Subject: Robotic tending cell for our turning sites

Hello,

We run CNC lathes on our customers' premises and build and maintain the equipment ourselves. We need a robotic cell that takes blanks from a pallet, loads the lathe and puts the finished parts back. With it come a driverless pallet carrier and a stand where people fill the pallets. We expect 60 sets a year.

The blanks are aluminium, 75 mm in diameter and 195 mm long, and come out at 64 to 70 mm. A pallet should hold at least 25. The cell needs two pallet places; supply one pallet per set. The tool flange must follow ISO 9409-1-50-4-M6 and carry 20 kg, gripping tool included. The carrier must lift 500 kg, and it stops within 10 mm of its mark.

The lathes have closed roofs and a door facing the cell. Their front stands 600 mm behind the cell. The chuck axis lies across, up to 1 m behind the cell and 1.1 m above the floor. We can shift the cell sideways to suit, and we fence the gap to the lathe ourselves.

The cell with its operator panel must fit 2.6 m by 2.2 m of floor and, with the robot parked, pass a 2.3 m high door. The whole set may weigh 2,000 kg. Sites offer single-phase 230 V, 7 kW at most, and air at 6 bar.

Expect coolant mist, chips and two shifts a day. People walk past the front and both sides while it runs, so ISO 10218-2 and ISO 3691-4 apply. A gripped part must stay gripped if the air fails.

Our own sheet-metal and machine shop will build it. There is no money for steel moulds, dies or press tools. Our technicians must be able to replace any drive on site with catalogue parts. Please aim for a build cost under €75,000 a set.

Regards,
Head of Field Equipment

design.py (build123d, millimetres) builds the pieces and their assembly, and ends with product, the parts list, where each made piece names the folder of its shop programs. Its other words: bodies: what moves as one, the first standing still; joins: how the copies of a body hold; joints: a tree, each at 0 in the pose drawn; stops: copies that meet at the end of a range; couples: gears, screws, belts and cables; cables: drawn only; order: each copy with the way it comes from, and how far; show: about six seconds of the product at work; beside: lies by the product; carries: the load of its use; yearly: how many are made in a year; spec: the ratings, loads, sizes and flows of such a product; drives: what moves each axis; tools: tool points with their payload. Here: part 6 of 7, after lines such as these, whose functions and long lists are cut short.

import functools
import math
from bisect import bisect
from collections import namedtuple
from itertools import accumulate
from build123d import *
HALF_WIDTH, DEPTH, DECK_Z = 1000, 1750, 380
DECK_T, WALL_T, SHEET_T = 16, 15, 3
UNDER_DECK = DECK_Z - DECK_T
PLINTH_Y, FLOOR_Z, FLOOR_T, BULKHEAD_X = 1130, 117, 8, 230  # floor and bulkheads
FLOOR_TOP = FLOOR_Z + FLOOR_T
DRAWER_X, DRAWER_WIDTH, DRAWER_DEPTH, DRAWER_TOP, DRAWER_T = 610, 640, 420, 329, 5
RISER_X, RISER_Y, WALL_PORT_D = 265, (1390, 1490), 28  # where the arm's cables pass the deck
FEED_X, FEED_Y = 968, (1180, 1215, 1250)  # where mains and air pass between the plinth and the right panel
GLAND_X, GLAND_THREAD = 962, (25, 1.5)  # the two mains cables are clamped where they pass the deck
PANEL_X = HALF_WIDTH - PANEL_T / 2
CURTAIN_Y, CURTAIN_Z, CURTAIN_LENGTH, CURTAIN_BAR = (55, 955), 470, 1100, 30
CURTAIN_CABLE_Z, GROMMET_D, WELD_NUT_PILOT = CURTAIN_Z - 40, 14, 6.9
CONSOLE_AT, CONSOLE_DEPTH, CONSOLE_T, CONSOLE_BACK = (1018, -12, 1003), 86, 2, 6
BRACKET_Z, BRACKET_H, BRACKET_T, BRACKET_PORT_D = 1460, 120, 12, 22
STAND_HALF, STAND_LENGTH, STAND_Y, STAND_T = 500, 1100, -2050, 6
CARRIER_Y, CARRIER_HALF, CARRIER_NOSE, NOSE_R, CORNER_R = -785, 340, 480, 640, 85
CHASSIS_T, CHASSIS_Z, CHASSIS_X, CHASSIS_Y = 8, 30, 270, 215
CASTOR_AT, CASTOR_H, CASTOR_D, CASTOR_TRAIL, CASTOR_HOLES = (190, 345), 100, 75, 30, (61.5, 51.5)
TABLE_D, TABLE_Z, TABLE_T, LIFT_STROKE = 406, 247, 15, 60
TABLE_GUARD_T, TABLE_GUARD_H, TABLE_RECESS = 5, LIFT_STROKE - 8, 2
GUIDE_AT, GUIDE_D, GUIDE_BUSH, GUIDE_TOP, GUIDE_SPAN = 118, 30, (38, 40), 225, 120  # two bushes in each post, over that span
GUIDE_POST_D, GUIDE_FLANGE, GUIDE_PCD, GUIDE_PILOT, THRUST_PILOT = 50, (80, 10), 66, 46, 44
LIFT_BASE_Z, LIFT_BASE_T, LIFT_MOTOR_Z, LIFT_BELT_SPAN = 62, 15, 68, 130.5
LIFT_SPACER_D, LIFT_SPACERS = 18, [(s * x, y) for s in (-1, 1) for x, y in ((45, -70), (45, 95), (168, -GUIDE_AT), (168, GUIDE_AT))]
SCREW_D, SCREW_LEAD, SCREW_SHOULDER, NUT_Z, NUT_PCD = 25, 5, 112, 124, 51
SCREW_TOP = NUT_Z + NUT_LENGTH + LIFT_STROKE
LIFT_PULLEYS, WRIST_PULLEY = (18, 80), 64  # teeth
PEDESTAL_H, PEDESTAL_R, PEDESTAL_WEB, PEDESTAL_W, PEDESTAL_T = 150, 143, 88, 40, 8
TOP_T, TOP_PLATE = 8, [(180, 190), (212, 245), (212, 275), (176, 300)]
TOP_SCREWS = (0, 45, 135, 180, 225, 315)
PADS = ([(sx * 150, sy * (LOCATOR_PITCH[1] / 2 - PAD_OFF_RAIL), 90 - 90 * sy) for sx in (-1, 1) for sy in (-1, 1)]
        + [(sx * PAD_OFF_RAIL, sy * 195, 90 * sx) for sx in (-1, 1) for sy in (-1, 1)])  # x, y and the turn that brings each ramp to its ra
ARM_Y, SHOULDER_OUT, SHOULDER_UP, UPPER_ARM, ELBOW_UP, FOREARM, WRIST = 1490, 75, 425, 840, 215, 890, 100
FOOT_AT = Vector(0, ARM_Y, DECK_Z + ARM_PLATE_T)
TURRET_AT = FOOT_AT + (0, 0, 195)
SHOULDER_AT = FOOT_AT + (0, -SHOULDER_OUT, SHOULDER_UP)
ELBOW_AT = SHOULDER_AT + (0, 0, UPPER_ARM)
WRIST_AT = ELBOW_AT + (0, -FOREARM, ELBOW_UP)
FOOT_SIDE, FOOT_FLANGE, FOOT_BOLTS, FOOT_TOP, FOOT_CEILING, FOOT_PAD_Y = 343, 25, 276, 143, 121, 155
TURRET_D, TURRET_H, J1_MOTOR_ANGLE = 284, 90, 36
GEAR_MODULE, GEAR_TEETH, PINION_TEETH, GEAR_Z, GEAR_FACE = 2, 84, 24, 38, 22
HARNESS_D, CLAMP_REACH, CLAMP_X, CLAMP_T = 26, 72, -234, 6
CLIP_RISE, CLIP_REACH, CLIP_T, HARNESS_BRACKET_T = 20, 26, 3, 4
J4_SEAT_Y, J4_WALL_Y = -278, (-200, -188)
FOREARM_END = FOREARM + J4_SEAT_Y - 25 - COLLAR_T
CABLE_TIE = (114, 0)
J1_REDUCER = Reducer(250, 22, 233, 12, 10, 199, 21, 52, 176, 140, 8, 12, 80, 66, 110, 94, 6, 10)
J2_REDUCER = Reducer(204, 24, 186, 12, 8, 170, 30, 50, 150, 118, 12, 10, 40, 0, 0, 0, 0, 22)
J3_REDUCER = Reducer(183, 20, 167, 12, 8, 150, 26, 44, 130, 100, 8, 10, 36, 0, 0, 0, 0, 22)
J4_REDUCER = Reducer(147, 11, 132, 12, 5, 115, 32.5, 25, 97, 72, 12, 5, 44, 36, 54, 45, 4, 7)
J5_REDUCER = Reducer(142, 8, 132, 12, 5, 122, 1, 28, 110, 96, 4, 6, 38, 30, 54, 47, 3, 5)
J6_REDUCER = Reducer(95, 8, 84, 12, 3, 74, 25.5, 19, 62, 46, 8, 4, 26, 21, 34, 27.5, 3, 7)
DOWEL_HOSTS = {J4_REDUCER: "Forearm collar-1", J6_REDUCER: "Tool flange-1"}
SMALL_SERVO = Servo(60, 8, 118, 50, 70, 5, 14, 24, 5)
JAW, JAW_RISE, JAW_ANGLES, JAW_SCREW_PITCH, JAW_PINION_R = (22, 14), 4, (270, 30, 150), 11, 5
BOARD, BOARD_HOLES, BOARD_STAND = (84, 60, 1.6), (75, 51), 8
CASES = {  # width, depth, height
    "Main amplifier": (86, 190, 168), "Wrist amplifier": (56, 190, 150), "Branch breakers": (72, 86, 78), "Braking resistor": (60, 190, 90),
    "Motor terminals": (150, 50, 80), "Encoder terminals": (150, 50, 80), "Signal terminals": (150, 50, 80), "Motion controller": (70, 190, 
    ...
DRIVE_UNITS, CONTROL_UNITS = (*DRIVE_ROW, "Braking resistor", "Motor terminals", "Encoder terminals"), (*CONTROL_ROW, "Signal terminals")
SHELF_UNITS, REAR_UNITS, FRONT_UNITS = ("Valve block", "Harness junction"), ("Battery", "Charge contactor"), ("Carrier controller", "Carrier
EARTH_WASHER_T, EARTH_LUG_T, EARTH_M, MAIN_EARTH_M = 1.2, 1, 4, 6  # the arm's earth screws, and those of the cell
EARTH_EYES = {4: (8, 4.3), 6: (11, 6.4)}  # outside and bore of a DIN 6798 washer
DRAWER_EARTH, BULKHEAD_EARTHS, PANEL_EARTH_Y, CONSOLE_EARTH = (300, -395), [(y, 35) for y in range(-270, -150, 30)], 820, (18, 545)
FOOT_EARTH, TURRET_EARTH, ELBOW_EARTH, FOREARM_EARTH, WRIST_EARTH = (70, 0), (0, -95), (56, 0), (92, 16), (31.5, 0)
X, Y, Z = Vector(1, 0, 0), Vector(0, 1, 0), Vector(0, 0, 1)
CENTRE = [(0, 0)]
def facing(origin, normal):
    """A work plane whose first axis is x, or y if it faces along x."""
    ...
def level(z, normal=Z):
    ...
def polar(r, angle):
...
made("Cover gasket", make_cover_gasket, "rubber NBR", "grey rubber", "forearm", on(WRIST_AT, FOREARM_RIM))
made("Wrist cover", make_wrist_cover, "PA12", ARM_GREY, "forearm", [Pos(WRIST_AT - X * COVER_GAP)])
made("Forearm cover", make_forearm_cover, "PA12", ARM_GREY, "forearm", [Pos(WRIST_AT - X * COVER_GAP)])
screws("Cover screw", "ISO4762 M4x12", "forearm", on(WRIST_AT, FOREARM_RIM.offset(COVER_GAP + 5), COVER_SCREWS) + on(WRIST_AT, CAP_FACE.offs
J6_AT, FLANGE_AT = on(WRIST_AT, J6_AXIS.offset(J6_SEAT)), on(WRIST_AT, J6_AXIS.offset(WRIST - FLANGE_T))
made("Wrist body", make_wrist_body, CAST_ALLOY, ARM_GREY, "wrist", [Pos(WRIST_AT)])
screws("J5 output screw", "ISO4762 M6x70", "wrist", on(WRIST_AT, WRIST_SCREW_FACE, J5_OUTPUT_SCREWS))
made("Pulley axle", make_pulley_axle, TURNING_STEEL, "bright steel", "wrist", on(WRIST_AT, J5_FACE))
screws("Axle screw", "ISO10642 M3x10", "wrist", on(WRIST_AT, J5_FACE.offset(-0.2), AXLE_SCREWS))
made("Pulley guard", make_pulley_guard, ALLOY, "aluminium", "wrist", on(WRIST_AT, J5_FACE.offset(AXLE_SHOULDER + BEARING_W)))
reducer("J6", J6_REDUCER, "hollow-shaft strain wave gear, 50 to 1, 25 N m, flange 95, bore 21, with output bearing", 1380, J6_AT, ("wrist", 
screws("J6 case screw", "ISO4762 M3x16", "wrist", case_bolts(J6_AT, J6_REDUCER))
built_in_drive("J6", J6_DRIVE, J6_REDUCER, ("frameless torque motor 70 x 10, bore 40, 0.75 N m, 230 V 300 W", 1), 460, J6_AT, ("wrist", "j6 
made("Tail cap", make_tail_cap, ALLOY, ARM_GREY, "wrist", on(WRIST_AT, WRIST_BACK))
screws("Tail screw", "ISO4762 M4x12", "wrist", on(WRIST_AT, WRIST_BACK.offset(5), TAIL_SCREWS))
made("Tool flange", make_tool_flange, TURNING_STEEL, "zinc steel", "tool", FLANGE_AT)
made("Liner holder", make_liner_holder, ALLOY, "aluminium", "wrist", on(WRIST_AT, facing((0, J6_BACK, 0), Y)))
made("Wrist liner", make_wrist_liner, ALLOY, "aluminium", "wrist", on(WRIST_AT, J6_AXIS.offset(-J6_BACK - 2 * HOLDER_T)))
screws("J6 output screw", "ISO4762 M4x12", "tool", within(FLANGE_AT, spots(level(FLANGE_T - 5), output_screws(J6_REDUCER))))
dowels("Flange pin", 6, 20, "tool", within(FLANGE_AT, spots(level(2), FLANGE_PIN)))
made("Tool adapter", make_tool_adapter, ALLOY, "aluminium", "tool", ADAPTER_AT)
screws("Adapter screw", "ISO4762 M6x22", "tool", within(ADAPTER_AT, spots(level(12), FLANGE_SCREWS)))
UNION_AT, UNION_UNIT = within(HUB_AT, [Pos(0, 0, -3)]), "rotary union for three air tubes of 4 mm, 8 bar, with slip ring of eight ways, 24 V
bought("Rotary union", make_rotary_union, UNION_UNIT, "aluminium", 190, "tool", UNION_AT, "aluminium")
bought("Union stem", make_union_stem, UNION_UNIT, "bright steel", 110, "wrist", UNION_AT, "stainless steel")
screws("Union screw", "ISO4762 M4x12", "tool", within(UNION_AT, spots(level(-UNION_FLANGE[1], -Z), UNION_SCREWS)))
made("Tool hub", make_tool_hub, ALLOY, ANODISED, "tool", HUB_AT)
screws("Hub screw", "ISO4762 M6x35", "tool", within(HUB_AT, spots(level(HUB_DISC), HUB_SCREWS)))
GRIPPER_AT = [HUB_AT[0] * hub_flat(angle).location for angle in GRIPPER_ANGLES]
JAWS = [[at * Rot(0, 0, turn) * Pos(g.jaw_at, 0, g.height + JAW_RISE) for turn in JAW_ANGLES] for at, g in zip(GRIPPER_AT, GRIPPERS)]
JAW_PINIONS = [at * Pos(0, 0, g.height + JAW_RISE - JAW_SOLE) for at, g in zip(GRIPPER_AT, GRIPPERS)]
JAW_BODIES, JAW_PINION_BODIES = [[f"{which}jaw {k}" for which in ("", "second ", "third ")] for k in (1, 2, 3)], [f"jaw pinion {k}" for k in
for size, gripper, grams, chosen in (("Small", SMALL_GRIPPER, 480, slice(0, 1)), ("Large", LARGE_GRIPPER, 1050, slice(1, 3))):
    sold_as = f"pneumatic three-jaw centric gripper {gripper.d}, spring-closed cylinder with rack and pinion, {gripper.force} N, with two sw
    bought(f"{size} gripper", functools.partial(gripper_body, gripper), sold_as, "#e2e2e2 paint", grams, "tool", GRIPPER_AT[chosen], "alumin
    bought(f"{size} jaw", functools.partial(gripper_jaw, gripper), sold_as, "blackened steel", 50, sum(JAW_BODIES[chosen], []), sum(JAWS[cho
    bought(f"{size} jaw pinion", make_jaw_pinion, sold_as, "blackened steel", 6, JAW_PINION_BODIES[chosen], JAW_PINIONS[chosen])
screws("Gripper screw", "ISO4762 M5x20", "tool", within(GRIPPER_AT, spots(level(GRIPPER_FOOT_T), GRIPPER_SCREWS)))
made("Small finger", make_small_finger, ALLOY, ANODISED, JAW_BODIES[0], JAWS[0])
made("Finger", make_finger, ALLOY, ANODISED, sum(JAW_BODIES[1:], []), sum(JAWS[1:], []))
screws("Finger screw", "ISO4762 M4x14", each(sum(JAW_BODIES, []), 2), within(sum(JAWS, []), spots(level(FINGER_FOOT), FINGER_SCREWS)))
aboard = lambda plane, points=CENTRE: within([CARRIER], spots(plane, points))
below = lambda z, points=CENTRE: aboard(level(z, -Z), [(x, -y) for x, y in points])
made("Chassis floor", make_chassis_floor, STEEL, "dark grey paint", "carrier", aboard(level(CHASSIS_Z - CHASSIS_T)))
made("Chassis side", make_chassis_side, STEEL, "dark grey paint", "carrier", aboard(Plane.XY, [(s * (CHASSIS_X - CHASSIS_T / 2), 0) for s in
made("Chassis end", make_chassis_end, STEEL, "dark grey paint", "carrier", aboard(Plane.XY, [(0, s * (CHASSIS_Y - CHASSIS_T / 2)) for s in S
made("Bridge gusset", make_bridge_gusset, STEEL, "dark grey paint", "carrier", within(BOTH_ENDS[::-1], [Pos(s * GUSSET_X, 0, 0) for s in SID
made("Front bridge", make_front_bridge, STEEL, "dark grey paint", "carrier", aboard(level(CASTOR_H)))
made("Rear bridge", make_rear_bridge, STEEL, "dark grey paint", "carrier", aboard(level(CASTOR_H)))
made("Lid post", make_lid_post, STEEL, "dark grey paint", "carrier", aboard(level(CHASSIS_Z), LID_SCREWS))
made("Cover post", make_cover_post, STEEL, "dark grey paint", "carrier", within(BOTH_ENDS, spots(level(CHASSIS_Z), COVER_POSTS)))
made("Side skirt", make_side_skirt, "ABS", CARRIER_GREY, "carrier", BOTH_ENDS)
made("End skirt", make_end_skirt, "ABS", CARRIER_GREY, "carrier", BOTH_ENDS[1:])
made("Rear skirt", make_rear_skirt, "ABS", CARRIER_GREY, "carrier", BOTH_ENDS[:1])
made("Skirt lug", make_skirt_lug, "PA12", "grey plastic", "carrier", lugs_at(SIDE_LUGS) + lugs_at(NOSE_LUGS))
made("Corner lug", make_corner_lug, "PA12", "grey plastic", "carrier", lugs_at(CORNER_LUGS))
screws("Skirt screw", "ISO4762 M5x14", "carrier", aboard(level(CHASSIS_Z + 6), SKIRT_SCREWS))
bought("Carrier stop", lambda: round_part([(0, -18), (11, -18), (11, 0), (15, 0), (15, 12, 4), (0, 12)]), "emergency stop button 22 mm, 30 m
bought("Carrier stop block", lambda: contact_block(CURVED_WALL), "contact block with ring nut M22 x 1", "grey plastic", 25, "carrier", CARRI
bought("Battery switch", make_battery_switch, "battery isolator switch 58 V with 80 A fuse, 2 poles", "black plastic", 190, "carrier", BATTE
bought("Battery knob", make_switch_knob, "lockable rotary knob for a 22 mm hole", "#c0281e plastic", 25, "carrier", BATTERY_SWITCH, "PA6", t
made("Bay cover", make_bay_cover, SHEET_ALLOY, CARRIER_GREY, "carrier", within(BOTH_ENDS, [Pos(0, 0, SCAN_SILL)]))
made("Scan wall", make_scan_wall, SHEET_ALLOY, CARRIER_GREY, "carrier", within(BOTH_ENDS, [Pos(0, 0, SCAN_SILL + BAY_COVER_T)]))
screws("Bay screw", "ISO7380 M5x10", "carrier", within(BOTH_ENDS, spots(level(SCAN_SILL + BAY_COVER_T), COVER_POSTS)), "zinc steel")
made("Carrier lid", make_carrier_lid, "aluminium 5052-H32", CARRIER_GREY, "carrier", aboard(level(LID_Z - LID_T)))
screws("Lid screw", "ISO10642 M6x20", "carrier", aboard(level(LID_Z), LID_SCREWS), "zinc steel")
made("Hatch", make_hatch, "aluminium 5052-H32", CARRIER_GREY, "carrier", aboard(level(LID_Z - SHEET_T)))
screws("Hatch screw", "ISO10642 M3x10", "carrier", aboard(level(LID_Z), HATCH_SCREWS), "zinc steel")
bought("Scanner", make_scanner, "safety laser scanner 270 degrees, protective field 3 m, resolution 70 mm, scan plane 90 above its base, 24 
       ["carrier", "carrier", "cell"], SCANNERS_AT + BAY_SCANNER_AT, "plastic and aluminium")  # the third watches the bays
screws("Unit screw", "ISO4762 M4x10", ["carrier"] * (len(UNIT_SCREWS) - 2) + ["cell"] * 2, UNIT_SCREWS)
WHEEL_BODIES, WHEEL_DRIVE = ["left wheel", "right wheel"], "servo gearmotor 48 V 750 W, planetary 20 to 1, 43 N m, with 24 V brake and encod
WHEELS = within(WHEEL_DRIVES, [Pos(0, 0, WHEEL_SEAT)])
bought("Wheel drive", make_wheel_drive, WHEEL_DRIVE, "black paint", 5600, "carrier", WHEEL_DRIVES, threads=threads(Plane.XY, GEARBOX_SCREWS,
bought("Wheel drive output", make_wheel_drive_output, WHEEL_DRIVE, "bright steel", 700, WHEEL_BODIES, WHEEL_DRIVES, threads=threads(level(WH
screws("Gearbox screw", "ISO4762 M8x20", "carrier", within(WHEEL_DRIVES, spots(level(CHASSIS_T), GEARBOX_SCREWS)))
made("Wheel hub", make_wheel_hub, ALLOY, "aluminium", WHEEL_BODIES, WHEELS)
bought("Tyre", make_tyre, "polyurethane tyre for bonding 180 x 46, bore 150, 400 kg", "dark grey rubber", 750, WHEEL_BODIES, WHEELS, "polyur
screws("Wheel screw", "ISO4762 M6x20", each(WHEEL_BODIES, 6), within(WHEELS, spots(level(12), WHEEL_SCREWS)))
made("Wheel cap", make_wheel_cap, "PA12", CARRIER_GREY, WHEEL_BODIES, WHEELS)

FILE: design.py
screws("Wheel cap screw", "ISO4762 M6x16", WHEEL_BODIES, within(WHEELS, [Pos(0, 0, 18)]), "zinc steel")
CASTOR, CASTOR_NUMBERS = "sprung swivel castor, top plate 77 x 67, 75 x 25 polyurethane, 150 kg", (1, 2, 3, 4)
CASTOR_AXLES = within(aboard(Plane.XY, CASTORS), [facing((0, CASTOR_TRAIL, CASTOR_D / 2), X).location])
bought("Castor plate", make_castor_plate, CASTOR, "zinc steel", 230, "carrier", aboard(Plane.XY, CASTORS))
bought("Castor fork", make_castor_fork, CASTOR, "zinc steel", 260, [f"castor {k}" for k in CASTOR_NUMBERS], aboard(Plane.XY, CASTORS))
bought("Castor wheel", make_castor_wheel, CASTOR, "dark grey rubber", 120, [f"castor wheel {k}" for k in CASTOR_NUMBERS], CASTOR_AXLES, "polyurethane")
screws("Castor screw", "ISO7380 M8x12", "carrier", below(CASTOR_H - 2.5, [p for at in CASTORS for p in corners(*CASTOR_HOLES, *at)]))

LIFT_TOP, BALL_SCREW, THRUST = LIFT_BASE_Z + LIFT_BASE_T, "ball screw and nut 25 x 5, thread 120 long, 16.9 kN", "ball screw support bearing unit 20, angular contact pair, flanged"
LIFT_MOTOR_AT = aboard(level(LIFT_MOTOR_Z), [(0, LIFT_BELT_SPAN)])
TOP_UNDER = TABLE_Z + PEDESTAL_H
made("Lift spacer", make_lift_spacer, STEEL, "zinc steel", "carrier", aboard(level(CHASSIS_Z), LIFT_SPACERS))
made("Lift base", make_lift_base, STEEL, "zinc steel", "carrier", aboard(level(LIFT_BASE_Z)))
screws("Lift base screw", "ISO4762 M8x55", "carrier", aboard(level(LIFT_TOP), LIFT_SPACERS))
motor("Lift", SMALL_SERVO, SMALL_MOTOR.format(48), 1700, within(LIFT_MOTOR_AT, [TURN_OVER]), ("carrier", "lift motor"))
screws("Lift motor screw", "ISO7380 M5x12", "carrier", below(LIFT_BASE_Z, LIFT_MOTOR_SCREWS))
bought("Thrust housing", make_thrust_housing, THRUST, "blackened steel", 520, "carrier", aboard(level(LIFT_TOP)))
bought("Thrust ring", make_thrust_ring, THRUST, "bright steel", 200, "lift screw", aboard(level(LIFT_TOP)))
screws("Thrust screw", "ISO4762 M6x25", "carrier", aboard(level(LIFT_TOP + 12), THRUST_SCREWS))
bought("Ball screw", make_ball_screw, BALL_SCREW, "bright steel", 600, "lift screw", aboard(Plane.XY), threads=threads(level(LIFT_BELT_Z - 6.5, -Z), CENTRE, 5, 15) + threads(level(SCREW_TOP), CENTRE, 6, 15))
bought("Lift stop", lambda: sleeve(34, 6.4, 0, 3), "shaft end washer 6.4 x 34 x 3", "zinc steel", 20, "lift screw", aboard(level(SCREW_TOP)))
screws("Lift stop screw", "ISO7380 M6x16", "lift screw", aboard(level(SCREW_TOP + 3)))
bought("Ball nut", make_ball_nut, BALL_SCREW, "grey steel", 370, "table", aboard(level(NUT_Z)))
bought("Screw pulley", lambda: pulley(LIFT_PULLEYS[1], 5, 15, 20, 6, LIFT_TOP - LIFT_BELT_Z, 30), "timing pulley HTD 5M, 80 teeth, two flanges, bore 20, keyway", "aluminium", 560, "lift screw", aboard(level(LIFT_BELT_Z)), "aluminium")
bought("Lift motor pulley", lambda: pulley(LIFT_PULLEYS[0], 5, 15, SMALL_SERVO.shaft, SMALL_SERVO.key, 10.5, 22), "timing pulley HTD 5M, 18 teeth, two flanges, bore 14, keyway", "zinc steel", 62, "lift motor", aboard(level(LIFT_BELT_Z), [(0, LIFT_BELT_SPAN)]))
screws("Lift pulley screw", "ISO7380 M5x12", ["lift screw", "lift motor"], below(LIFT_BELT_Z - 8.5, [(0, 0), (0, LIFT_BELT_SPAN)]))
bought("Lift belt", lambda: belt(LIFT_PULLEYS[::-1], 5, LIFT_BELT_SPAN, 15), "timing belt HTD 5M, 15 wide, 525 long", "black rubber", 30, "carrier", within(aboard(level(LIFT_BELT_Z)), [Rot(0, 0, 90)]), "rubber", flexible=True)
made("Switch bracket", make_switch_bracket, STEEL, "zinc steel", "carrier", [CARRIER])
screws("Switch screw", "ISO4762 M4x12", "carrier", aboard(level(LIFT_TOP + SHEET_T), SWITCH_SCREWS))
bought("Limit switch", make_sensor, "inductive proximity sensor M12 x 1, 24 V, range 4, for steel only", "blackened steel", 30, "carrier", aboard(facing((0, -34, 0), Y), [(0, -z) for z in SWITCH_Z]), **SENSOR)
nuts("Sensor nut", "ISO4035 M12x1", 12, 18, 6, ["cell", "cell", "carrier", "carrier"],
     spots(level(UNDER_DECK - 6), PALLET_SENSORS) + aboard(FRONT.offset(SHEET_T - SWITCH_Y), [(0, z) for z in SWITCH_Z]))
made("Guide post", make_guide_post, ALLOY, "aluminium", "carrier", aboard(level(LIFT_TOP), GUIDES))
screws("Guide post screw", "ISO4762 M6x22", "carrier", aboard(level(LIFT_TOP + GUIDE_FLANGE[1]), about(GUIDES, GUIDE_SCREWS)))
bought("Guide bush", lambda: sleeve(GUIDE_BUSH[0], GUIDE_D, -GUIDE_BUSH[1], 0), "self-lubricating bronze bush 30 x 38 x 40", "bronze", 130, "carrier",
       aboard(level(GUIDE_TOP), GUIDES) + aboard(level(GUIDE_TOP - GUIDE_SPAN + GUIDE_BUSH[1]), GUIDES), "bronze")
made("Guide rod", make_guide_rod, "hardened shaft steel", "bright steel", "table", aboard(level(TABLE_UNDER + TABLE_RECESS - GUIDE_LENGTH), GUIDES))
made("Nut tube", make_nut_tube, ALLOY, "aluminium", "table", aboard(level(NUT_Z)))
screws("Nut screw", "ISO4762 M6x20", "table", below(NUT_Z - 10, NUT_SCREWS))
made("Lift table", make_lift_table, STEEL, CARRIER_GREY, "table", aboard(level(TABLE_UNDER)))
made("Table guard", make_table_guard, STEEL, CARRIER_GREY, "table", aboard(level(TABLE_UNDER)))
screws("Rod screw", "ISO10642 M12x35", "table", aboard(level(TABLE_Z), GUIDES), "zinc steel")
screws("Table screw", "ISO10642 M6x25", "table", aboard(level(TABLE_Z), NUT_SCREWS), "zinc steel")
made("Pedestal bracket", make_pedestal_bracket, STEEL, "#a52a16 paint", "table", within(aboard(level(TABLE_Z)), [Rot(0, 0, 45 * k) for k in range(8)]))
screws("Pedestal screw", "ISO7380 M8x20", "table", aboard(level(TABLE_Z + PEDESTAL_T), ring(2 * PEDESTAL_R, 8)))
made("Top plate", make_top_plate, STEEL, GREY, "table", aboard(level(TOP_UNDER)))
screws("Top plate screw", "ISO7380 M8x30", "table", aboard(level(TOP_UNDER + TOP_T), TOP_PLATE_SCREWS))
nuts("Top plate nut", "ISO7040 M8", 8, 13, 9.2, "table", below(TOP_UNDER - PEDESTAL_T, TOP_PLATE_SCREWS))
made("Pad", make_pad, "acetal (POM)", "#b5301a plastic", "table", within(aboard(level(TOP_UNDER + TOP_T)), [Pos(x, y) * Rot(0, 0, turn) for x, y, turn in PADS]))
screws("Pad screw", "ISO7380 M4x16", "table", below(TOP_UNDER, PAD_SCREWS))

# ---------------------------------------------------------------- earth points, each on bare metal and with one wire
def earth_bar(s, *names):
    """A row of points on a bulkhead of the welded plinth."""
    return {name: ("cell", facing((s * (BULKHEAD_X + WALL_T / 2), PLINTH_MIDDLE + y, FLOOR_TOP + z), X * s).location) for name, (y, z) in zip(names, BULKHEAD_EARTHS)}


MAIN_EARTHS = {
    **earth_bar(-1, "to left panel", "to motors", "to drives"), **earth_bar(1, "to right panel", "to console", "inlet", "to controls"),
    **{name: ("cell", at * Pos(*point, DRAWER_T)) for name, at, point in zip(("drives", "controls"), DRAWERS, DRAWER_EARTHS)},
    **{name: ("cell", facing((s * PANEL_X, PANEL_EARTH_Y, DECK_Z), -Z).location) for s, name in zip(SIDES, ("left panel", "right panel"))},
    "console": ("cell", *on(CONSOLE_AT, FRONT.offset(CONSOLE_BACK), [CONSOLE_EARTH]))}
ARM_EARTHS = {
    "foot": ("cell", *on(FOOT_AT, level(FOOT_CEILING, -Z), [FOOT_EARTH])),
    "turret": ("turret", *on(TURRET_AT, J2_MOTOR_FACE, [TURRET_EARTH])),
    "elbow": ("elbow", *on(ELBOW_AT, J4_AXIS.offset(J4_WALL_Y[1]), [ELBOW_EARTH])),
    "forearm": ("forearm", *on(WRIST_AT, FOREARM_RIM, [FOREARM_EARTH])),
    "wrist": ("wrist", *on(WRIST_AT, WRIST_WALL, [WRIST_EARTH]))}
EARTHS = {"Main earth": (MAIN_EARTHS, MAIN_EARTH_M), "Earth": (ARM_EARTHS, EARTH_M)}
for kind, wire, grams in (("Main earth", "10 mm2", 5), ("Earth", "2.5 to 6 mm2", 2)):
    points, m = EARTHS[kind]
    bodies, seats = (list(column) for column in zip(*points.values()))
    eyes = within(seats, [Pos(0, 0, EARTH_WASHER_T)])
    bought(f"{kind} lock washer", functools.partial(sleeve, *EARTH_EYES[m], 0, EARTH_WASHER_T), f"serrated lock washer DIN 6798 A {EARTH_EYES[m][1]}", "zinc steel", grams / 10, 2 * bodies,
           seats + within(eyes, [Pos(0, 0, EARTH_LUG_T)]))
    bought(f"{kind} lug", functools.partial(earth_lug, m), f"crimp ring lug M{m}, {wire}, angled", "tinned copper", grams, bodies, eyes, "copper")
    screws(f"{kind} screw", f"ISO4762 M{m}x{m + 4}", bodies, within(eyes, [Pos(0, 0, EARTH_LUG_T + EARTH_WASHER_T)]), "zinc steel")


def earth_kind(name):
    return "Main earth" if name in MAIN_EARTHS else "Earth"


def copies(name):
    shape = PIECES[name].make()
    return [place * shape for place in PIECES[name].places]


def named(name, *numbers):
    return [f"{name}-{k}" for k in numbers or range(1, len(PIECES[name].places) + 1)]


def place_of(copy):
    name, number = copy.rsplit("-", 1)
    return PIECES[name].places[int(number) - 1]


def xyz(vector):
    return [round(v, 3) + 0.0 for v in vector]


def point(place, *at):
    return (place * Pos(*at)).position


# ================================================================ what moves
BODIES = {"cell": []}
for kind, piece in PIECES.items():
    for copy, carried_by in zip(named(kind), piece.bodies):
        BODIES.setdefault(carried_by, []).append(copy)


def joint(name, kind, on, moves, place, limits=None, axis=Z, **more):
    """A joint along an axis of a place."""
    entry = {"name": name, "type": kind, "on": on, "moves": moves, "at": xyz(place.position), "axis": xyz(point(place, *axis) - place.position), **more}
    return {**entry, "range": list(limits)} if limits else entry


def geared(follows, drive, ratio, follower, driver, **more):
    return {"follows": follows, "drive": drive, "ratio": ratio, "between": [follower, driver], **more}


def drive(name, fixed, moving, rated, peak, speed, brake=True):
    return {"joint": name, "by": [fixed, moving], "rated": rated, "peak": peak, "speed": speed, "brake": brake}


GRIPPER_COPIES = named("Small gripper") + named("Large gripper")
JAW_COPIES = [named("Small jaw"), named("Large jaw", 1, 2, 3), named("Large jaw", 4, 5, 6)]
JAW_PINION_COPIES, JAW_TURN = named("Small jaw pinion") + named("Large jaw pinion"), math.degrees(1 / JAW_PINION_R)
CARRIER_RUN = (STAND_Y - CARRIER_Y, 280)  # from under the stand to the cell's centre leg
# The arm has its own full ranges. J1 ends at a hard stop; the safety controller reads every axis's safety encoder, and its zones keep the arm off deck (J2 past 115), panels and pallet.
# Each link is dowelled to its reducer, and each axis is mastered again by its two zero marks.
JOINTS = [
    joint("J1", "hinge", "cell", "turret", Pos(TURRET_AT), (-170, 170)),
    joint("J2", "hinge", "turret", "upper arm", Pos(SHOULDER_AT), (-100, 155), X),
    joint("J3", "hinge", "upper arm", "elbow", Pos(ELBOW_AT), (-165, 110), X),
    joint("J4", "hinge", "elbow", "forearm", J4_AT[0], (-350, 350)),
    joint("J5", "hinge", "forearm", "wrist", Pos(WRIST_AT), (-125, 125), X),
    joint("J6", "hinge", "wrist", "tool", J6_AT[0], (-360, 360)),
    joint("J1 input", "hinge", "turret", "j1 input", Pos(TURRET_AT)),
    joint("J1 motor", "hinge", "turret", "j1 motor", PINION_AT[0]),
    joint("J2 input", "hinge", "turret", "j2 motor", Pos(SHOULDER_AT), axis=X),
    joint("J3 input", "hinge", "elbow", "j3 motor", Pos(ELBOW_AT), axis=X),
    joint("J4 input", "hinge", "elbow", "j4 rotor", J4_AT[0]),
    joint("J5 input", "hinge", "forearm", "j5 input", J5_BELT_AT[0]),
    joint("J5 motor", "hinge", "forearm", "j5 motor", J5_PULLEY_AT[0]),
    joint("J6 input", "hinge", "wrist", "j6 rotor", J6_AT[0]),
    *[joint(name, "slide", "tool", name, at, (0, g.stroke), -X) for names, places, g in zip(JAW_BODIES, JAWS, GRIPPERS) for name, at in zip(names, places)],
    *[joint(name, "hinge", "tool", name, at) for name, at in zip(JAW_PINION_BODIES, JAW_PINIONS)],
    joint("travel", "slide", "cell", "carrier", CARRIER, CARRIER_RUN, Y, lifts_off=True),
    *[joint(name, "hinge", "carrier", name, Pos(at.position), axis=-X) for name, at in zip(WHEEL_BODIES, WHEELS)],
    *[joint(f"castor {k}", "hinge", "carrier", f"castor {k}", at) for k, at in zip(CASTOR_NUMBERS, aboard(level(CASTOR_H - 14), CASTORS))],
    *[joint(f"castor wheel {k}", "hinge", f"castor {k}", f"castor wheel {k}", at) for k, at in zip(CASTOR_NUMBERS, CASTOR_AXLES)],
    joint("lift", "slide", "carrier", "table", CARRIER * Pos(0, 0, NUT_Z), (0, LIFT_STROKE)),
    joint("lift screw", "hinge", "carrier", "lift screw", CARRIER * Pos(0, 0, LIFT_TOP)),
    joint("lift motor", "hinge", "carrier", "lift motor", LIFT_MOTOR_AT[0])]
COUPLES = [
    *[geared(f"{name} input", name, ratio, f"{name} reducer input-1", f"{name} reducer output-1", unit=True)
      for name, ratio in (("J1", -36.75), ("J2", 161), ("J3", -145), ("J4", -80), ("J5", -80), ("J6", -50))],
    geared("J1 motor", "J1 input", -GEAR_TEETH / PINION_TEETH, "Pinion-1", "Centre gear-1"),
    {"follows": "J5 motor", "drive": "J5 input", "between": ["J5 motor pulley-1", "J5 input pulley-1"], "belt": "J5 belt-1"},
    *[couple for names, jaws, body, pinion in zip(JAW_BODIES, JAW_COPIES, JAW_PINION_BODIES, JAW_PINION_COPIES) for couple in (
        geared(body, names[0], JAW_TURN, pinion, jaws[0], unit=True), *[geared(name, body, 1 / JAW_TURN, jaw, pinion, unit=True) for name, jaw in zip(names[1:], jaws[1:])])],
    geared("lift screw", "lift", -360 / SCREW_LEAD, "Ball screw-1", "Ball nut-1", unit=True),
    {"follows": "lift motor", "drive": "lift screw", "between": ["Lift motor pulley-1", "Screw pulley-1"], "belt": "Lift belt-1"}]
# Rated: the motor's torque through its gearing at 0.8 (cycloidal), 0.7 (strain wave) or 0.85 (ball screw), and no more than the reducer bears.
DRIVES = [
    drive("J1", "J1 motor-1", "J1 motor shaft-1", 950, 2400, 185),
    drive("J2", "J2 motor-1", "J2 motor shaft-1", 1220, 3000, 180),
    drive("J3", "J3 motor-1", "J3 motor shaft-1", 560, 1500, 180),
    drive("J4", "J4 stator-1", "J4 rotor-1", 118, 300, 310),
    drive("J5", "J5 motor-1", "J5 motor shaft-1", 70, 200, 375),
    drive("J6", "J6 stator-1", "J6 rotor-1", 25, 56, 470),
    *[drive(names[0], case_copy, jaws[0], g.force, g.force, 80, False) for names, case_copy, jaws, g in zip(JAW_BODIES, GRIPPER_COPIES, JAW_COPIES, GRIPPERS)],
    *[drive(name, f"Wheel drive-{k}", f"Wheel drive output-{k}", 38, 110, 900) for k, name in enumerate(WHEEL_BODIES, 1)],
    drive("lift", "Lift motor-1", "Lift motor shaft-1", 6000, 16000, 55)]


# ================================================================ what holds it together
def joins(kind, name, *hosts):
    """Each copy of a piece to its host: one host for all, or one for each in turn."""
    ours = named(name)
    return [[copy, hosts[k * len(hosts) // len(ours)], kind] for k, copy in enumerate(ours)]


def welds(names, *hosts):
    return [join for name in names for join in joins("weld", name, *hosts)]


EDGE_STRIPS, OUTER_SKINS, END_SKIRTS = ["Edge strip-1", "Console edge strip-1"], ["Outer skin-1", "Switch skin-1"], ["Rear skirt-1", "End skirt-1"]
DRAWER_TRAYS, ARM_AXES = ["Drive drawer-1", "Control drawer-1"], ("J1", "J2", "J3", "J4", "J5", "J6")
ARM_REDUCERS = (J1_REDUCER, J2_REDUCER, J3_REDUCER, J4_REDUCER, J5_REDUCER, J6_REDUCER)
JOINS = [
    *welds(["Side wall", "Outer leg", "Centre leg", "Plinth front", "Plinth rear", "Deck rib", "Leg web", "Bulkhead", "Arm plate"], "Deck-1"),
    *welds(["Side wall", "Plinth floor", "Bulkhead"], "Plinth front-1"), *welds(["Side wall", "Plinth floor", "Bulkhead"], "Plinth rear-1"),
    *welds(["Outer leg"], *named("Side wall")), *welds(["Leg web"], "Outer leg-1", "Centre leg-1", "Outer leg-2"),
    *welds(["Foot block"], "Outer leg-1", "Centre leg-1", "Outer leg-2", *named("Side wall", 1, 1, 2, 2), *named("Stand side", 1, 1, 2, 2)),
    *welds(["Inner skin", "Sill"], *EDGE_STRIPS), *[[*pair, "weld"] for pair in zip(OUTER_SKINS, EDGE_STRIPS)], *welds(["Sill", "Skirting", "Window liner"], *named("Inner skin")),
    *welds(["Kick rail", "Window liner"], *OUTER_SKINS), *welds(["Pane frame"], *named("Window liner")), *welds(["Scanner bracket"], "Inner skin-1"),
    *welds(["Hood ledge"], "Left hood-1", "Right hood-1"), *welds(["Drawer front"], *DRAWER_TRAYS), *welds(["Scan wall"], *named("Bay cover")),
    *welds(["Weld nut"], *named("Inner skin")), *welds(["Switch pad"], OUTER_SKINS[1]), *welds(["Bracket pad"], EDGE_STRIPS[1]), *welds(["Bracket pad"], "Inner skin-2"), *welds(["Grip pad"], "Console rim-1"),
    *welds(["Console rim", "Console post"], "Console front-1"),
    *welds(["Valve shelf", "Box side", "Box rim"], "Barrel cover-1"), *welds(["Valve shelf", "Box side", "Box rim"], "Box back-1"), *welds(["Box side"], "Valve shelf-1"), *welds(["Box side"], "Box rim-1"),
    *welds(["Stand side", "Stand end", "Stand leg", "Stand rib", "Wing rib"], "Stand top-1"), *welds(["Stand side"], "Stand end-1"), *welds(["Stand leg"], *named("Stand side")),
    *welds(["Wing rib"], "Stand rib-1"), *welds(["Wing rib"], *named("Stand leg")), *welds(["Table guard"], "Lift table-1"),
    *welds(["Chassis side", "Chassis end", "Bridge gusset", "Lid post", "Cover post"], "Chassis floor-1"), *welds(["Bridge gusset"], "Front bridge-1", "Rear bridge-1"),
    *welds(["Chassis end"], "Front bridge-1", "Rear bridge-1"), *welds(["Chassis side"], "Chassis end-1"), *welds(["Chassis side"], "Chassis end-2"),
    *joins("press", "Foot dowel", "Arm plate-1"), *joins("press", "J1 seal", "Turret-1"), *joins("press", "Flange pin", "Tool flange-1"), *joins("press", "Core plug", "Upper arm-1"),
    *[join for name, r in zip(ARM_AXES, ARM_REDUCERS) for join in joins("press", f"{name} dowel", DOWEL_HOSTS.get(r, f"{name} reducer output-1"))],
    *joins("press", "Tray dowel", *named("Short rail", 2, 5)),
    *joins("press", "Vent plug", "Elbow-1"), *joins("press", "Guide bush", *2 * named("Guide post")),
    *joins("press", "J5 bearing outer", "J5 input pulley-1"), *joins("press", "Pulley guard", "Pulley axle-1"),
    *[join for name, housing in (("J4", "Elbow-1"), ("J6", "Wrist body-1")) for join in (
        *joins("press", f"{name} bearing inner", f"{name} rotor shaft-1"), *joins("glue", f"{name} bearing outer", housing), *joins("glue", f"{name} stator", housing),
        *joins("glue", f"{name} rotor", f"{name} rotor shaft-1"), *joins("snap", f"{name} circlip", f"{name} rotor shaft-1"))],
    *joins("clamp", "Power plug", "Arm connector-1"), *joins("clamp", "Signal plug", "Signal connector-1"),
    *joins("glue", "Forearm cover", "Wrist cover-1"), *joins("glue", "Drawer gasket", "Plinth rear-1"), *joins("glue", "Box gasket", "Box rim-1"),
    *joins("glue", "Curtain lens", *named("Light curtain")), *joins("glue", "Forearm liner", "Forearm collar-1"), *joins("glue", "Wrist liner", "Liner holder-1"),
    *joins("glue", "Skirt lug", *named("Side skirt", 1, 1, 2, 2), *END_SKIRTS), *joins("glue", "Corner lug", *END_SKIRTS),
    *[join for name in DECK_GROMMETS for join in joins("snap", name, "Deck-1")], *joins("snap", "Wall grommet", "Plinth front-1"), *joins("snap", "Grommet", *named("Inner skin")),
    *joins("snap", "Console grommet", "Console rim-1"), *joins("snap", "Bracket grommet", "Bracket pad-1"), *joins("snap", "Shelf grommet", "Valve shelf-1"), *joins("snap", "Lead grommet", "Valve shelf-1"),
    *joins("glue", "Tyre", *named("Wheel hub")),
    *joins("rests", "Blank", "Pallet tray-1"), *joins("rests", "Pallet cone", *named("Locator", 1, 2, 3, 4))]


# ================================================================ order of assembly
def listed(what):
    """Copies from names of pieces, copies and groups."""
    return [copy for name in ([what] if isinstance(what, str) else what) for copy in (named(name) if name in PIECES else [name])]


def first(what):
    return [{"put": listed(what)}]


def put(what, way, travel=60):
    return [{"put": listed(what), "from": xyz(way), "travel": travel}]


def bring(what, *moves):
    """By several straight moves, told from its place outward."""
    return [{"put": listed(what), "path": [xyz(v) for v in moves]}]


def fit(what, way=Z, travel=40):
    """Each copy comes along an axis of its own."""
    ways = {}
    for copy in listed(what):
        ways.setdefault(tuple(xyz(point(place_of(copy), *way) - place_of(copy).position)), []).append(copy)
    return [step for direction, group_ in ways.items() for step in put(group_, direction, travel)]


def bolt(what):
    """Screws, each drawn in over its own length."""
    size = PIECES[listed(what)[0].rsplit("-", 1)[0]].entry["bought"]
    return fit(what, Z, int(size.split("x")[1]) + 2)


def bolt_from_the_side(what, centre, sideways):
    """Upright screws under an overhang: each comes in toward a centre, then down."""
    rise = int(PIECES[what].entry["bought"].split("x")[1]) + 2
    return [{"put": [copy], "path": [[0, 0, rise], xyz(Vector(*tuple(place_of(copy).position - centre)[:2]).normalized() * sideways)]} for copy in named(what)]


def group(name, *stages):
    return [{"group": name, "steps": sum(stages, [])}]


def sub(name, way, travel, *stages):
    """Built aside, then put on as one."""
    return group(name, *stages) + put(f"@{name}", way, travel)


def gearing(name):
    return [f"{name} reducer {part}" for part in ("case", "output", "input")]


def dowel(name):
    return fit(f"{name} dowel", Z, 20)


def servo(name):
    return [f"{name} motor", f"{name} motor shaft"]


def wound(what):
    return [{"put": listed(what), "in_place": "wound"}]


def board(k):
    four = range(4 * k - 3, 4 * k + 1)
    return put(named("Board spacer", *four), Z, 20) + put(f"Output board-{k}", Z, 20) + bolt(named("Board screw", *four))


def earth(name, *way_in):
    """Washer, lug, washer and screw; where they lie deep inside, with their way there."""
    kind = earth_kind(name)
    names = list(EARTHS[kind][0])
    k = names.index(name) + 1
    stack = [f"{kind} lock washer-{k}", f"{kind} lug-{k}", f"{kind} lock washer-{k + len(names)}", f"{kind} screw-{k}"]
    return [step for copy in stack for step in (bring(copy, *way_in) if way_in else fit(copy, Z, 15))]


def built_in(name, *more):
    """The reducer brings rotor and bearing in from the front; brake and encoder follow from behind."""
    return [*put(f"{name} stator", -Y, 90),
            *sub(f"{name} gearing", -Y, 140, first(gearing(name)), put(f"{name} rotor shaft", Y), bolt(f"{name} rotor screw"), put(f"{name} rotor", Y, 90),
                 put([f"{name} bearing outer", f"{name} bearing inner"], Y)),
            *bolt(f"{name} case screw"), *put([f"{name} brake", f"{name} brake disc"], Y), *put([f"{name} encoder", f"{name} encoder ring"], Y), *put(f"{name} circlip", Y, 10),
            *more, *bolt(f"{name} brake screw")]


def panel(k):
    out, two = X * SIDES[k - 1], (2 * k - 1, 2 * k)
    built = group(f"panel {k}", first(f"Inner skin-{k}"), put(named("Weld nut", *range(4 * k - 3, 4 * k + 1)), out), put(EDGE_STRIPS[k - 1], out), *[put("Bracket pad", out)] * (k == 2),
               put(f"Sill-{k}", out), put(f"Window liner-{k}", out),
               sub("switch skin", out, 60, first("Switch skin"), put("Switch pad", -out)) if k == 2 else put("Outer skin", out),
               put(f"Kick rail-{k}", out), put([f"Pane frame-{k}", f"Skirting-{k}"] + ["Scanner bracket"] * (k == 1), -out), put(named("Grommet", *two), -out),
               put(f"Pane-{k}", -out), put(f"Pane bead-{k}", -out), bolt(share("Pane screw", k)),
               *[put([f"Light curtain-{n}", f"Curtain lens-{n}"], -out) for n in two], bolt(named("Curtain screw", *range(4 * k - 3, 4 * k + 1))))
    return built + bring(f"@panel {k}", Z * 5, out * 80)


def pallet_frame(k, tray):
    four = range(4 * k - 3, 4 * k + 1)
    return [first(f"Long rail-{2 * k - 1}"), put(named("Short rail", *range(3 * k - 2, 3 * k + 1)), Y), put(named("Slot nut", *four[:2]), Y, 290), put(f"Long rail-{2 * k}", Y),
            put(named("Slot nut", *four[2:]), X, 430), bolt(named("Rail screw", *range(6 * k - 5, 6 * k + 1))), put(named("Tray dowel", 2 * k - 1, 2 * k), Z, 20),
            put(tray, Z), put(named("Tray clamp", *four), Z), bolt(named("Tray screw", *four))]


def share(name, k, shares=2):
    """The k-th of the equal shares of a piece's copies."""
    count = len(PIECES[name].places) // shares
    return named(name)[(k - 1) * count : k * count]


def unit_screws(name):
    return [copy for copy, group_name in zip(named("Control screw"), UNIT_GROUPS) if group_name == name]


def filled_drawer(k, name, units, *more):
    """Fitted out on the bench, pushed in with its runners, and these screwed on from below."""
    return sub(name, Y, DRAWER_DEPTH + 10, first(DRAWER_TRAYS[k - 1]), put(f"Drawer front-{k}", Y), put(f"Drawer handle-{k}", Y), bolt(share("Handle screw", k)),
               put([f"Filter fan-{k}", f"Exit filter-{k}"], Y, 70), bolt(share("Filter screw", k)),
               *[put([f"Runner-{n}", f"Runner slide-{n}"], -Z) for n in (2 * k - 1, 2 * k)], bolt(named("Runner screw", *range(9 + 4 * k, 13 + 4 * k))), put(units, Z), bolt(unit_screws(name)), *more, earth(name))


def feet(*numbers):
    return put(named("Foot block", *numbers), -Z) + put(named("Lock nut", *numbers), -Z) + put(named("Levelling foot", *numbers), -Z)


ORDER = [
    *group("base", first("Deck"), put("Side wall", -Z), put(["Outer leg", "Centre leg"], -Y), put("Plinth front", -Z), put(["Deck rib", "Leg web", "Bulkhead"], -Z),
           put("Plinth floor", -Z), put("Plinth rear", Y), put("Arm plate", Z), feet(*range(1, 8)), put(["Locator", "Pallet sensor", "Foot dowel", *DECK_GROMMETS], Z), bolt("Locator screw"),
           put(named("Sensor nut", 1, 2), -Z), *[bring(copy, Z * -130, X * -100, Y * 620) for copy in named("Mains gland")], put("Wall grommet", -Y, 25),
           *[earth(name, X * math.copysign(100, at.position.X), Y * 620) for name, (_, at) in MAIN_EARTHS.items() if abs(at.position.X) < RISER_X]),
    *first("@base"),
    *sub("shoulder", Z, 200, first("Turret"), put("J1 seal", -Z, 90), put("Plug seal", Z), bolt("Grease plug"), earth("turret"),
         sub("J1 gearing", -Z, 70, first(gearing("J1")), dowel("J1"), put("Centre gear", Z), bolt("Gear screw")), bolt("J1 case screw"), put("Stop dog", -Z), bolt("Dog screw"),
         put("Foot", -Z), bolt("J1 output screw"), put("Cable tube", -Z, 300), bolt("Tube screw"), earth("foot"),
         put("Connector plate", Y), bolt("Connector screw"), put(["Arm connector", "Signal connector", "Air fitting"], Y), bolt("Socket screw")),
    *bolt_from_the_side("Foot bolt", FOOT_AT, 90), *put(["Power plug", "Signal plug"], Y, 20),
    *put("Harness bracket", Z, 20), *bolt("Harness bracket screw"), *fit(named("Harness clip", 1, 2)), *bolt(named("Clip screw", 1, 2)), *fit("Drain plug-1", Z, 12), *put("Hood frame", X), *bolt("Hood frame screw"),
    *sub("J1 servo", Z, 80, first(servo("J1")), put("Pinion", -Z), put("Pinion washer", -Z), bolt("Pinion screw")), *put("J1 motor screw", Z, 280),
    *put(servo("J2"), X), *bolt("J2 motor screw"), *put(gearing("J2"), -X), *bolt("J2 case screw"), *bolt("J2 draw bolt"), *dowel("J2"),
    *put("Turret hood", X, HOOD_LENGTH), *bolt("Turret hood screw"), *sub("link", -X, 60, first("Upper arm"), put("Core plug", X)), *put("J2 pressure ring", -X, 90), *bolt("J2 output screw"),
    *sub("elbow", X, 60, first("Elbow"), put(servo("J3"), X, 120), bolt("J3 motor screw"), put(gearing("J3"), -X), bolt("J3 case screw"), bolt("J3 draw bolt"), dowel("J3"),
         put("Vent plug", Y, 20), built_in("J4"), earth("elbow"), fit("Harness clip-3"), bolt("Clip screw-3"), fit("Drain plug-2", Z, 12)),
    *put("J3 pressure ring", -X, 90), *bolt("J3 output screw"), *bolt("Link plug"), *put("Link cap", -X), *bolt("Cap screw"),
    *put(named("Cable clamp", 1, 2), -X), *put(named("Cable clamp", 3, 4), -X), *bolt("Clamp screw"), *bolt("Pinch screw"),
    *[{"put": [copy], "path": [[7, 0, 0], xyz(face.y_dir * 36), xyz(face.x_dir * 160)]} for copy, face in zip(named("Pinch nut"), CLAMP_FACES)],
    *put("Elbow hood", X, 140), *bolt("Elbow hood screw"), *put("Barrel gasket", Y, 260),

    *sub("box", Y, 260, first("Barrel cover"), put("Valve shelf", Y), put("Box side-1", -X), put("Box side-2", X), put("Box back", Y), put("Box rim", Z),
         put(["Shelf grommet", "Lead grommet"], Z), put("Silencer", -Z)), *bolt("Barrel screw"),
    *put(SHELF_UNITS, Z, 230), *bolt(unit_screws("box")), *board(3), *put("Box gasket", Z), *put("Box lid", Z), *bolt("Box screw"),
    *sub("collar", -Y, 60, first("Forearm collar"), dowel("J4")), *put("Forearm liner", -Y, 180), *put("Forearm", -Y), *bolt("J4 output screw"), *earth("forearm"),
    *put(gearing("J5"), -X), *bolt("J5 case screw"), *dowel("J5"), *sub("J5 pulley", -X, 60, first("J5 input pulley"), put(["J5 bearing outer", "J5 bearing inner"], -X)), *bolt("J5 input screw"),
    *sub("J5 servo", -X, 130, first(servo("J5")), put("Motor plate", -X), bolt("J5 motor screw"), put("J5 motor pulley", -X), bolt("J5 pulley screw")),
    *bolt("Motor plate screw"), *wound("J5 belt"), *put("Cable tie", -X), *bolt("Tie screw"),
    *sub("wrist", X, 80, first("Wrist body"), built_in("J6", *sub("liner", Y, 160, first("Liner holder"), put("Wrist liner", -Y))),
         sub("flange", -Y, 60, first("Tool flange"), dowel("J6"), put("Flange pin", -Y)), bolt("J6 output screw"),
         earth("wrist"), put("Tail cap", Y), bolt("Tail screw"), put("Pulley axle", -X), bolt("Axle screw")),
    *bolt("J5 output screw"), *put("Pulley guard", -X),
    *put("Cover gasket", -X), *sub("side cover", -X, 60, first("Forearm cover"), put("Wrist cover", -Y, 20)), *bolt("Cover screw"),
    *put("Tool adapter", -Y), *bolt("Adapter screw"), *sub("hub", -Y, 90, first("Tool hub"), put(["Rotary union", "Union stem"], Y), bolt("Union screw")), *bolt("Hub screw"),
    *[step for case_copy, jaws, pinion in zip(GRIPPER_COPIES, JAW_COPIES, JAW_PINION_COPIES) for step in fit([case_copy, *jaws, pinion])],
    *bolt("Gripper screw"), *fit(["Small finger", "Finger"]), *bolt("Finger screw"),
    *panel(1), *panel(2), *bolt("Panel screw"), *earth("left panel"), *earth("right panel"), *put(["Air set", "Isolator"], X), *bolt("Wall unit screw"),
    *[step for k, name in enumerate(("Left hood", "Right hood"), 1) for step in sub(name.lower(), Z, 260, first(name), put(f"Hood ledge-{k}", -Z))],
    *bring("Front hood", Y * -145, Z * 60, Y * -1400), *put("Rear hood", Y, 290), *bring(share("Hood screw", 1), Z * 80, Y * -1100), *bolt(share("Hood screw", 2)),
    *put("Scanner-3", Z), *bolt(named("Unit screw")[-2:]),
    *sub("console", -Y, 60, first("Console front"), put(["Console rim", "Console post"], Y), put("Grip pad", Y, 100), put("Console grommet", -X), put("Console grip", -Z), bolt("Grip screw"),
         put(["Panel PC", "Push button", "Stop collar"], -Y, 100), put("Stop button", -Y), put("Button block", Y),
         sub("console back", Y, 60, first("Console back"), earth("console")), bolt("Console screw"), bolt("Screen screw"), put("Console bracket", Y), bolt("Bracket screw")),
    *bolt("Bracket bolt"), *put("Bracket grommet", -Y, 40),
    *put("Drawer gasket", Y), *filled_drawer(1, "drives", DRIVE_UNITS), *filled_drawer(2, "controls", CONTROL_UNITS, board(1), board(2)),
    *bolt(named("Runner screw", *range(1, 13))), *bolt("Drawer screw"), *put(["Mains inlet", "Machine socket"], Y),
    *sub("pallet", Z, 60, *pallet_frame(1, "Pallet tray"), put(named("Cone bolt", 1, 2), -X), put(named("Cone bolt", 3, 4), X), put("Pallet cone", -Z),
         put("Frame spacer", Z), sub("upper frame", Z, 60, *pallet_frame(2, "Grid inlay")), bolt("Spacer screw")),
    *put("Blank", Z, 120),
    *sub("carrier", Z, 60, first("Chassis floor"), put("Chassis side", Z), put(["Chassis end", "Lid post", "Cover post"], Z), put("Bridge gusset", Z), put(["Front bridge", "Rear bridge"], Z),
         *[put([f"Castor {part}-{k}" for part in ("plate", "fork", "wheel")], -Z, 110) for k in CASTOR_NUMBERS], bolt("Castor screw"),
         [{"put": [f"Wheel drive-{k}", f"Wheel drive output-{k}"], "path": [[-45 * s, 0, 0], [0, 0, 200]]} for k, s in enumerate(SIDES, 1)], bolt("Gearbox screw"),
         *[sub(f"wheel {k}", X * s, 60, first(f"Wheel hub-{k}"), put(f"Tyre-{k}", X * s)) for k, s in enumerate(SIDES, 1)], bolt("Wheel screw"),
         put("Lift spacer", Z),
         sub("lift", Z, 200, first("Lift base"), put(["Thrust housing", "Thrust ring"], Z), bolt("Thrust screw"),
             sub("spindle", Z, 80, first(["Ball screw", "Ball nut"]), put("Lift stop", Z), bolt("Lift stop screw"), put("Nut tube", Z, 120), bolt("Nut screw")),
             put(servo("Lift"), Z), bolt("Lift motor screw"), put(["Screw pulley", "Lift motor pulley"], -Z), bolt("Lift pulley screw"), wound("Lift belt"),
             put("Switch bracket", -Y), bolt("Switch screw"), put("Limit switch", -Y), put(named("Sensor nut", 3, 4), -Y, 30)),
         bolt("Lift base screw"),
         *[sub(f"guide {k}", Z, 60, first(f"Guide post-{k}"), put(f"Guide bush-{k}", Z), put(f"Guide bush-{k + 4}", -Z, 90)) for k in (1, 2, 3, 4)], bolt("Guide post screw"),
         sub("table", Z, 200, first("Lift table"), put("Table guard", -Z), put("Guide rod", -Z), bolt("Rod screw")), bolt("Table screw"),
         put([*REAR_UNITS, *FRONT_UNITS, *named("Scanner", 1, 2)], Z), put("Charging contacts", -Z), bolt(named("Unit screw")[:-2]), board(4),
         *[sub(f"side skirt {k}", X * s, 70, first(f"Side skirt-{k}"), fit(named("Skirt lug", *range(4 * k - 3, 4 * k + 1)), -X)) for k, s in ((1, 1), (2, -1))],
         *[sub(f"end skirt {k}", Y * s, 160, first(END_SKIRTS[k - 1]), fit(named("Skirt lug", 2 * k + 7, 2 * k + 8) + named("Corner lug", 2 * k - 1, 2 * k), -X),
               fit(f"Carrier stop-{3 - k}"), fit(f"Carrier stop block-{3 - k}", -Z), *[fit("Battery knob"), fit("Battery switch", -Z)] * (k == 1)) for k, s in ((1, 1), (2, -1))],
         put("Skirt screw", Z, 220), fit("Wheel cap"), bolt("Wheel cap screw"),
         *[sub(f"bay cover {k}", Z, 70, first(f"Bay cover-{k}"), put(f"Scan wall-{k}", Z)) for k in (1, 2)], bolt("Bay screw"),
         put("Carrier lid", Z), bolt("Lid screw"), put("Hatch", Z), bolt("Hatch screw"), put("Pedestal bracket", Z), bolt_from_the_side("Pedestal screw", CARRIER.position, 60),
         sub("top", Z, 60, first("Top plate"), put("Pad", Z), bolt("Pad screw")), bolt("Top plate screw"),
         *[bring(copy, Z * -16, Vector(*polar(200, angle))) for copy, angle in zip(named("Top plate nut"), TOP_SCREWS)]),
    *sub("stand", Z, 60, first("Stand top"), put("Stand side", -Z), put(["Stand end", "Stand leg", "Stand rib"], -Z), put("Wing rib", -Z), feet(*range(8, 12)), put("Stand locator", Z), bolt("Stand screw"))]


def run(carried_by, origin, *points):
    return [[carried_by, xyz(Vector(origin) + Vector(p))] for p in points]


def cell(*points):
    return run("cell", (0, 0, 0), *points)


def carried(*points):
    return run("carrier", CARRIER.position, *points)


def cable(d, *runs, finish="black rubber"):
    return {"d": d, "finish": finish, "through": sum(runs, [])}

def on_unit(name, k, *points):
    return run(PIECES[name].bodies[k - 1], (0, 0, 0), *[point(PIECES[name].places[k - 1], *p) for p in points])


def terminal(name, k=1, across=0, rise=36):
    """From the terminal strip of an electrical unit to the free room above it."""
    _, depth, height = CASES[name]
    return on_unit(name, k, (across, depth / 2 - 8, height - 14), (across, depth / 2 - 4, height - 14 + rise))


def lead(name, k=1, across=0, out=30):
    """From the terminal strip straight out over its edge, so that the cable stands no higher than the unit."""
    _, depth, height = CASES[name]
    return on_unit(name, k, *[(across, depth / 2 + v, height - 7) for v in (-16, out)])


def arched(name, k, across, way, r=32):
    """From the terminal strip up and over to one side, in a quarter circle."""
    _, depth, height = CASES[name]
    return on_unit(name, k, *[(across + way * (r - u), depth / 2 - 8, height - 14 + v) for u, v in (polar(r, angle) for angle in (0, 30, 60, 90))])


def trunk(name, z):
    """From the cable clamp at the back of a terminal block."""
    return on_unit(name, 1, *[(0, -CASES[name][1] / 2 - v, z) for v in (0, 30)])


def pad(k, x, y, rise=40):
    """From a terminal of an output board upward."""
    return run(BOARD_BODIES[k - 1], point(PIECES["Output board"].places[k - 1], x, y, BOARD[2]), (0, 0, 0), (0, 0, rise))


def plug(name, s, out=16, aside=0):
    """From a servo's plug outward."""
    at = PIECES[f"{name} motor"].places[0]
    return run(PIECES[f"{name} motor"].bodies[0], (0, 0, 0), *[point(at, s.frame / 2 + reach, aside, -0.87 * s.length) for reach in (0, out)])


def lug(name, rise=16):
    """From an earth point's lug outward."""
    points, m = EARTHS[earth_kind(name)]
    carried_by, at = points[name]
    return run(carried_by, (0, 0, 0), *[point(at * Pos(*lug_barrel(m)), 0, 0, EARTH_WASHER_T + z) for z in (0, rise)])


def junction(across):
    return terminal("Harness junction", across=across, rise=40)


def junction_earth(across):
    return on_unit("Harness junction", 1, *[(across, -16, CASES["Harness junction"][2] + v) for v in (0, 18)])


def to(ending):
    return ending[::-1]


turret, upper_arm, elbow, forearm, wrist, tool = (functools.partial(run, name, origin) for name, origin in (
    ("turret", TURRET_AT), ("upper arm", SHOULDER_AT), ("elbow", ELBOW_AT), ("forearm", WRIST_AT), ("wrist", WRIST_AT), ("tool", WRIST_AT)))
AMPLIFIERS = [(name, k) for name in ("Main amplifier", "Wrist amplifier") for k in (1, 2, 3)]
SOCKET_Y, SOCKET_Z = ARM_Y + FOOT_PAD_Y, FOOT_AT.Z + FOOT_PAD_FACE.origin.Z
POWER_Z, SIGNAL_Z = (SOCKET_Z - connector.at[1] for connector in (POWER_SOCKET, SIGNAL_SOCKET))
PLUG_Y, AIR_X = SOCKET_Y + CONNECTOR_T + SOCKET_H + PLUG_H / 2, AIR_SOCKET[0]
PASS_Y, PASS_Z, BEHIND_DRAWERS = PLINTH_MIDDLE - 200, 271, DEPTH - DRAWER_DEPTH - 30  # the bulkheads' front holes, and the free room beside them
AIR, EARTH, EARTH_D = "blue plastic", "green plastic", 6


def behind(start, z=None):
    """From a unit out over the back of its drawer."""
    x, _, height = start[-1][1]
    return start + cell((x, BEHIND_DRAWERS + 40, z or height), (x, BEHIND_DRAWERS, z or height))


def from_rear(at, across, dz):
    """From a socket on the rear wall through the right bulkhead."""
    x, z = at[0] + across, PASS_Z + dz
    return cell((x, DEPTH - CONNECTOR_T, at[1]), (x, DEPTH - 80, at[1]), (x, PASS_Y + 120, z), (BULKHEAD_X - 40, PASS_Y + across, z), (BULKHEAD_X + 40, PASS_Y + across, z))


def across_plinth(dy, dz):
    """From the room behind the control drawer to that behind the drive drawer."""
    return cell(*[(s * (BULKHEAD_X + 40), PASS_Y + dy, PASS_Z + dz) for s in (1, -1)])


def up_the_panel(k, at, aside=0, dy=0):
    """From the plinth through the k-th feed hole to a unit on the right panel."""
    (foot, x), y, low = (FEED_X, PANEL_X + 4) if k == 1 else (GLAND_X, PANEL_X - 14), FEED_Y[k] + dy, 450 + 15 * k
    post, z = at[0] + aside, at[1]
    return cell((foot - 16, y, 300), *[(foot, y, DECK_Z + v) for v in (-43, -16, 12)], (x, y - 18, low - 18), (x, y - 62, low), (x, post + 66, low), (x, post + 20, low + 20), (x, post, low + 66),
                (x, post, z - 120), (x, post, z - 55), (x + 10, post, z - 22), (HALF_WIDTH - SHEET_T - 1, post, z))


def to_foot(s, y, low, z, end):
    """From behind a drawer along its side, up through the deck and into a plug's gland."""
    x = s * RISER_X
    return cell((s * 330, BEHIND_DRAWERS - 30, low), (x, BEHIND_DRAWERS + 30, low), *[(x, y - 90, low + 10)] * (y > RISER_Y[0]), *[(x, y, DECK_Z + v) for v in (-60, -25, 10, 40)],
                (x, y + 90, z), (x, PLUG_Y - 90, z), (s * 170, PLUG_Y, z), (end, PLUG_Y, z))


def through_j1(x, y, z):
    """From the back of the socket at height z through the cable tube."""
    return cell((x * 1.5, SOCKET_Y, z), (x, ARM_Y + y + 80, z), (x, ARM_Y + y + 23, (z + SOCKET_Z) / 2 + 11), *[(x, ARM_Y + y, v) for v in (SOCKET_Z + 56, SOCKET_Z + 90, TURRET_AT.Z + TURRET_H - 30, TURRET_AT.Z + TURRET_H + 4)])


def in_clip(k):
    return run(CLIP_BODIES[k], (0, 0, 0), *[point(CLIPS[k], 0, v, CLIP_RISE) for v in (-8, 8)])


def in_clamp(k):
    return run("upper arm", (0, 0, 0), *sorted((point(CLAMPS_AT[k], CLAMP_REACH, v, 0) for v in (-22, 0, 22)), key=lambda p: p.Z))


def through_j4(x, z):
    return elbow((x, -128, ELBOW_UP + z)) + forearm(*[(x, FOREARM_END + y, z) for y in (165, 110, 55, 0, -30)])


WRIST_LANES = [(7, 3, 6), (3, -3, 4), (-7, 3, -6), (-10.5, -3, -7), (-2, -2, -1.5), (10.5, -1, 8.5)]  # z in the tie, then y and z in the axle: three tubes, switch cable, J6's cable, earth


def along_forearm(z):
    """Past the J5 motor and between the belt's strands, to the tie at z."""
    x, side = 28 + abs(z), math.copysign(28, z)
    return forearm((x - 13, 420, side), (x, 335, side), (x, 280, side), (-10, 228, side / 2), (-62, 190, z), (-88, 135, z))


def to_wrist(k):
    """Over the pulley's guard and through its axle, in the k-th lane."""
    tie, y, z = WRIST_LANES[k]
    return (along_forearm(tie) + forearm((-88.5, CABLE_TIE[0] + 8, tie), (-98, 66, tie), (-106, 38, tie), (-107.5, y + 19, z), (-102, y + 5, z))
            + wrist((-87, y, z), (-65, y, z), (-50, y, z), (-36, y + 3, z)))


def past_j6_brake(k, *stations):
    x, z = polar(31.3, 180 - 2 * WRIST_LANES[k][0])
    return wrist(*[(x, y, z) for y in stations])


def to_union(k):
    """Round the liner's holder and through the liner, which stands still, to the stem of the rotary union."""
    x, z = polar(3.2, 90 * k)
    return to_wrist(k) + past_j6_brake(k, 20, 36) + wrist((-26, 48, z), (-16, 52, z), (x - 4, 47, z), *[(x, y, z) for y in (37, 20, -WRIST - 11)])


def from_union(k):
    return run("tool", (0, 0, 0), *[point(UNION_AT[0], *polar(6, GRIPPER_ANGLES[k] if k < 3 else 30), z) for z in (4, 40)])


def into_gripper(k, x, y):
    return run("tool", (0, 0, 0), *[point(GRIPPER_AT[k], x, y + dy, z) for dy, z in ((-6, -29), (0, -19), (0, 0))])


def under_deck(s, lane):
    """From behind the control drawer to the hole in the plinth's front wall at x = s * lane."""
    way = cell((BULKHEAD_X + 40, PASS_Y, PASS_Z + 20), (BULKHEAD_X - 40, PASS_Y, PASS_Z + 20)) if s * lane < BULKHEAD_X else cell((560, PASS_Y, 320))
    if s * lane < -BULKHEAD_X:
        way = across_plinth(0, 20) + cell((-560, PASS_Y, 320))
    return way + through_wall(s, lane)


def through_wall(s, lane):
    return cell(*[(s * (lane - 60), PLINTH_Y + 85, CABLE_Z - 4)] * (lane > BULKHEAD_X), (s * lane, PLINTH_Y + 35, CABLE_Z), (s * lane, PLINTH_Y - 30, CABLE_Z))


def into_panel(s, y, dy=0):
    return cell((s * 952, y + 70, CABLE_Z - 8), (s * PANEL_X, y + dy + 3, CABLE_Z + 10), (s * PANEL_X, y + dy, DECK_Z + 20))


def out_of_panel(s, y, dy):
    """From the plinth up into a panel, and out by the grommet under a curtain's bar."""
    return under_deck(s, 950) + into_panel(s, y, -2 * dy) + cell(*[(s * (PANEL_X - inset), y + dy, CURTAIN_CABLE_Z + dz) for inset, dz in ((12, -3), (34, 1))])


def in_console(*points):
    return run("cell", CONSOLE_AT, *points)


def to_console(dx, dz):
    """Up the right panel's front post and through the bracket."""
    x, z = PANEL_X + dx, BRACKET_Z + dz
    return (under_deck(1, 950) + into_panel(1, CURTAIN_Y[0], 4) + cell((x, 60, 520), (x, 60, z - 80), (x, 40, z - 4), (x, 16, z), (x, -12, z), (x, -28, z))
            + in_console(*[(u, CONSOLE_CABLE_Y + dx, CONSOLE_CABLE_Z + dz) for u in (-24, 10)]))


def to_button(x, z):
    return in_console((x, -22, z + 16), (x, 42 - CONSOLE_DEPTH, z))


def port(x, way, dx=0, dz=0):
    """Through a port in an end of the chassis, going forward."""
    return carried(*[(x + dx, way * (CHASSIS_Y - CHASSIS_T / 2) + v, PORT_Z + dz) for v in (14, -14)])


def along_carrier(dx, dz):
    """From the rear bay past the battery and over the right wheel's drive to the front bay."""
    x = PORT_X[1]
    return (carried((x + dx / 2, 380, 146 + dz), (x + dx / 2, 300, 146 + dz)) + port(x, 1, dx, dz)
            + carried(*[(x + dx - 4, y, 160 + dz) for y in (110, -110)]) + port(x, -1, dx, dz))


if __name__ == "__main__":
    assembly = Compound(children=[
        *copies("Deck"),  # Deck
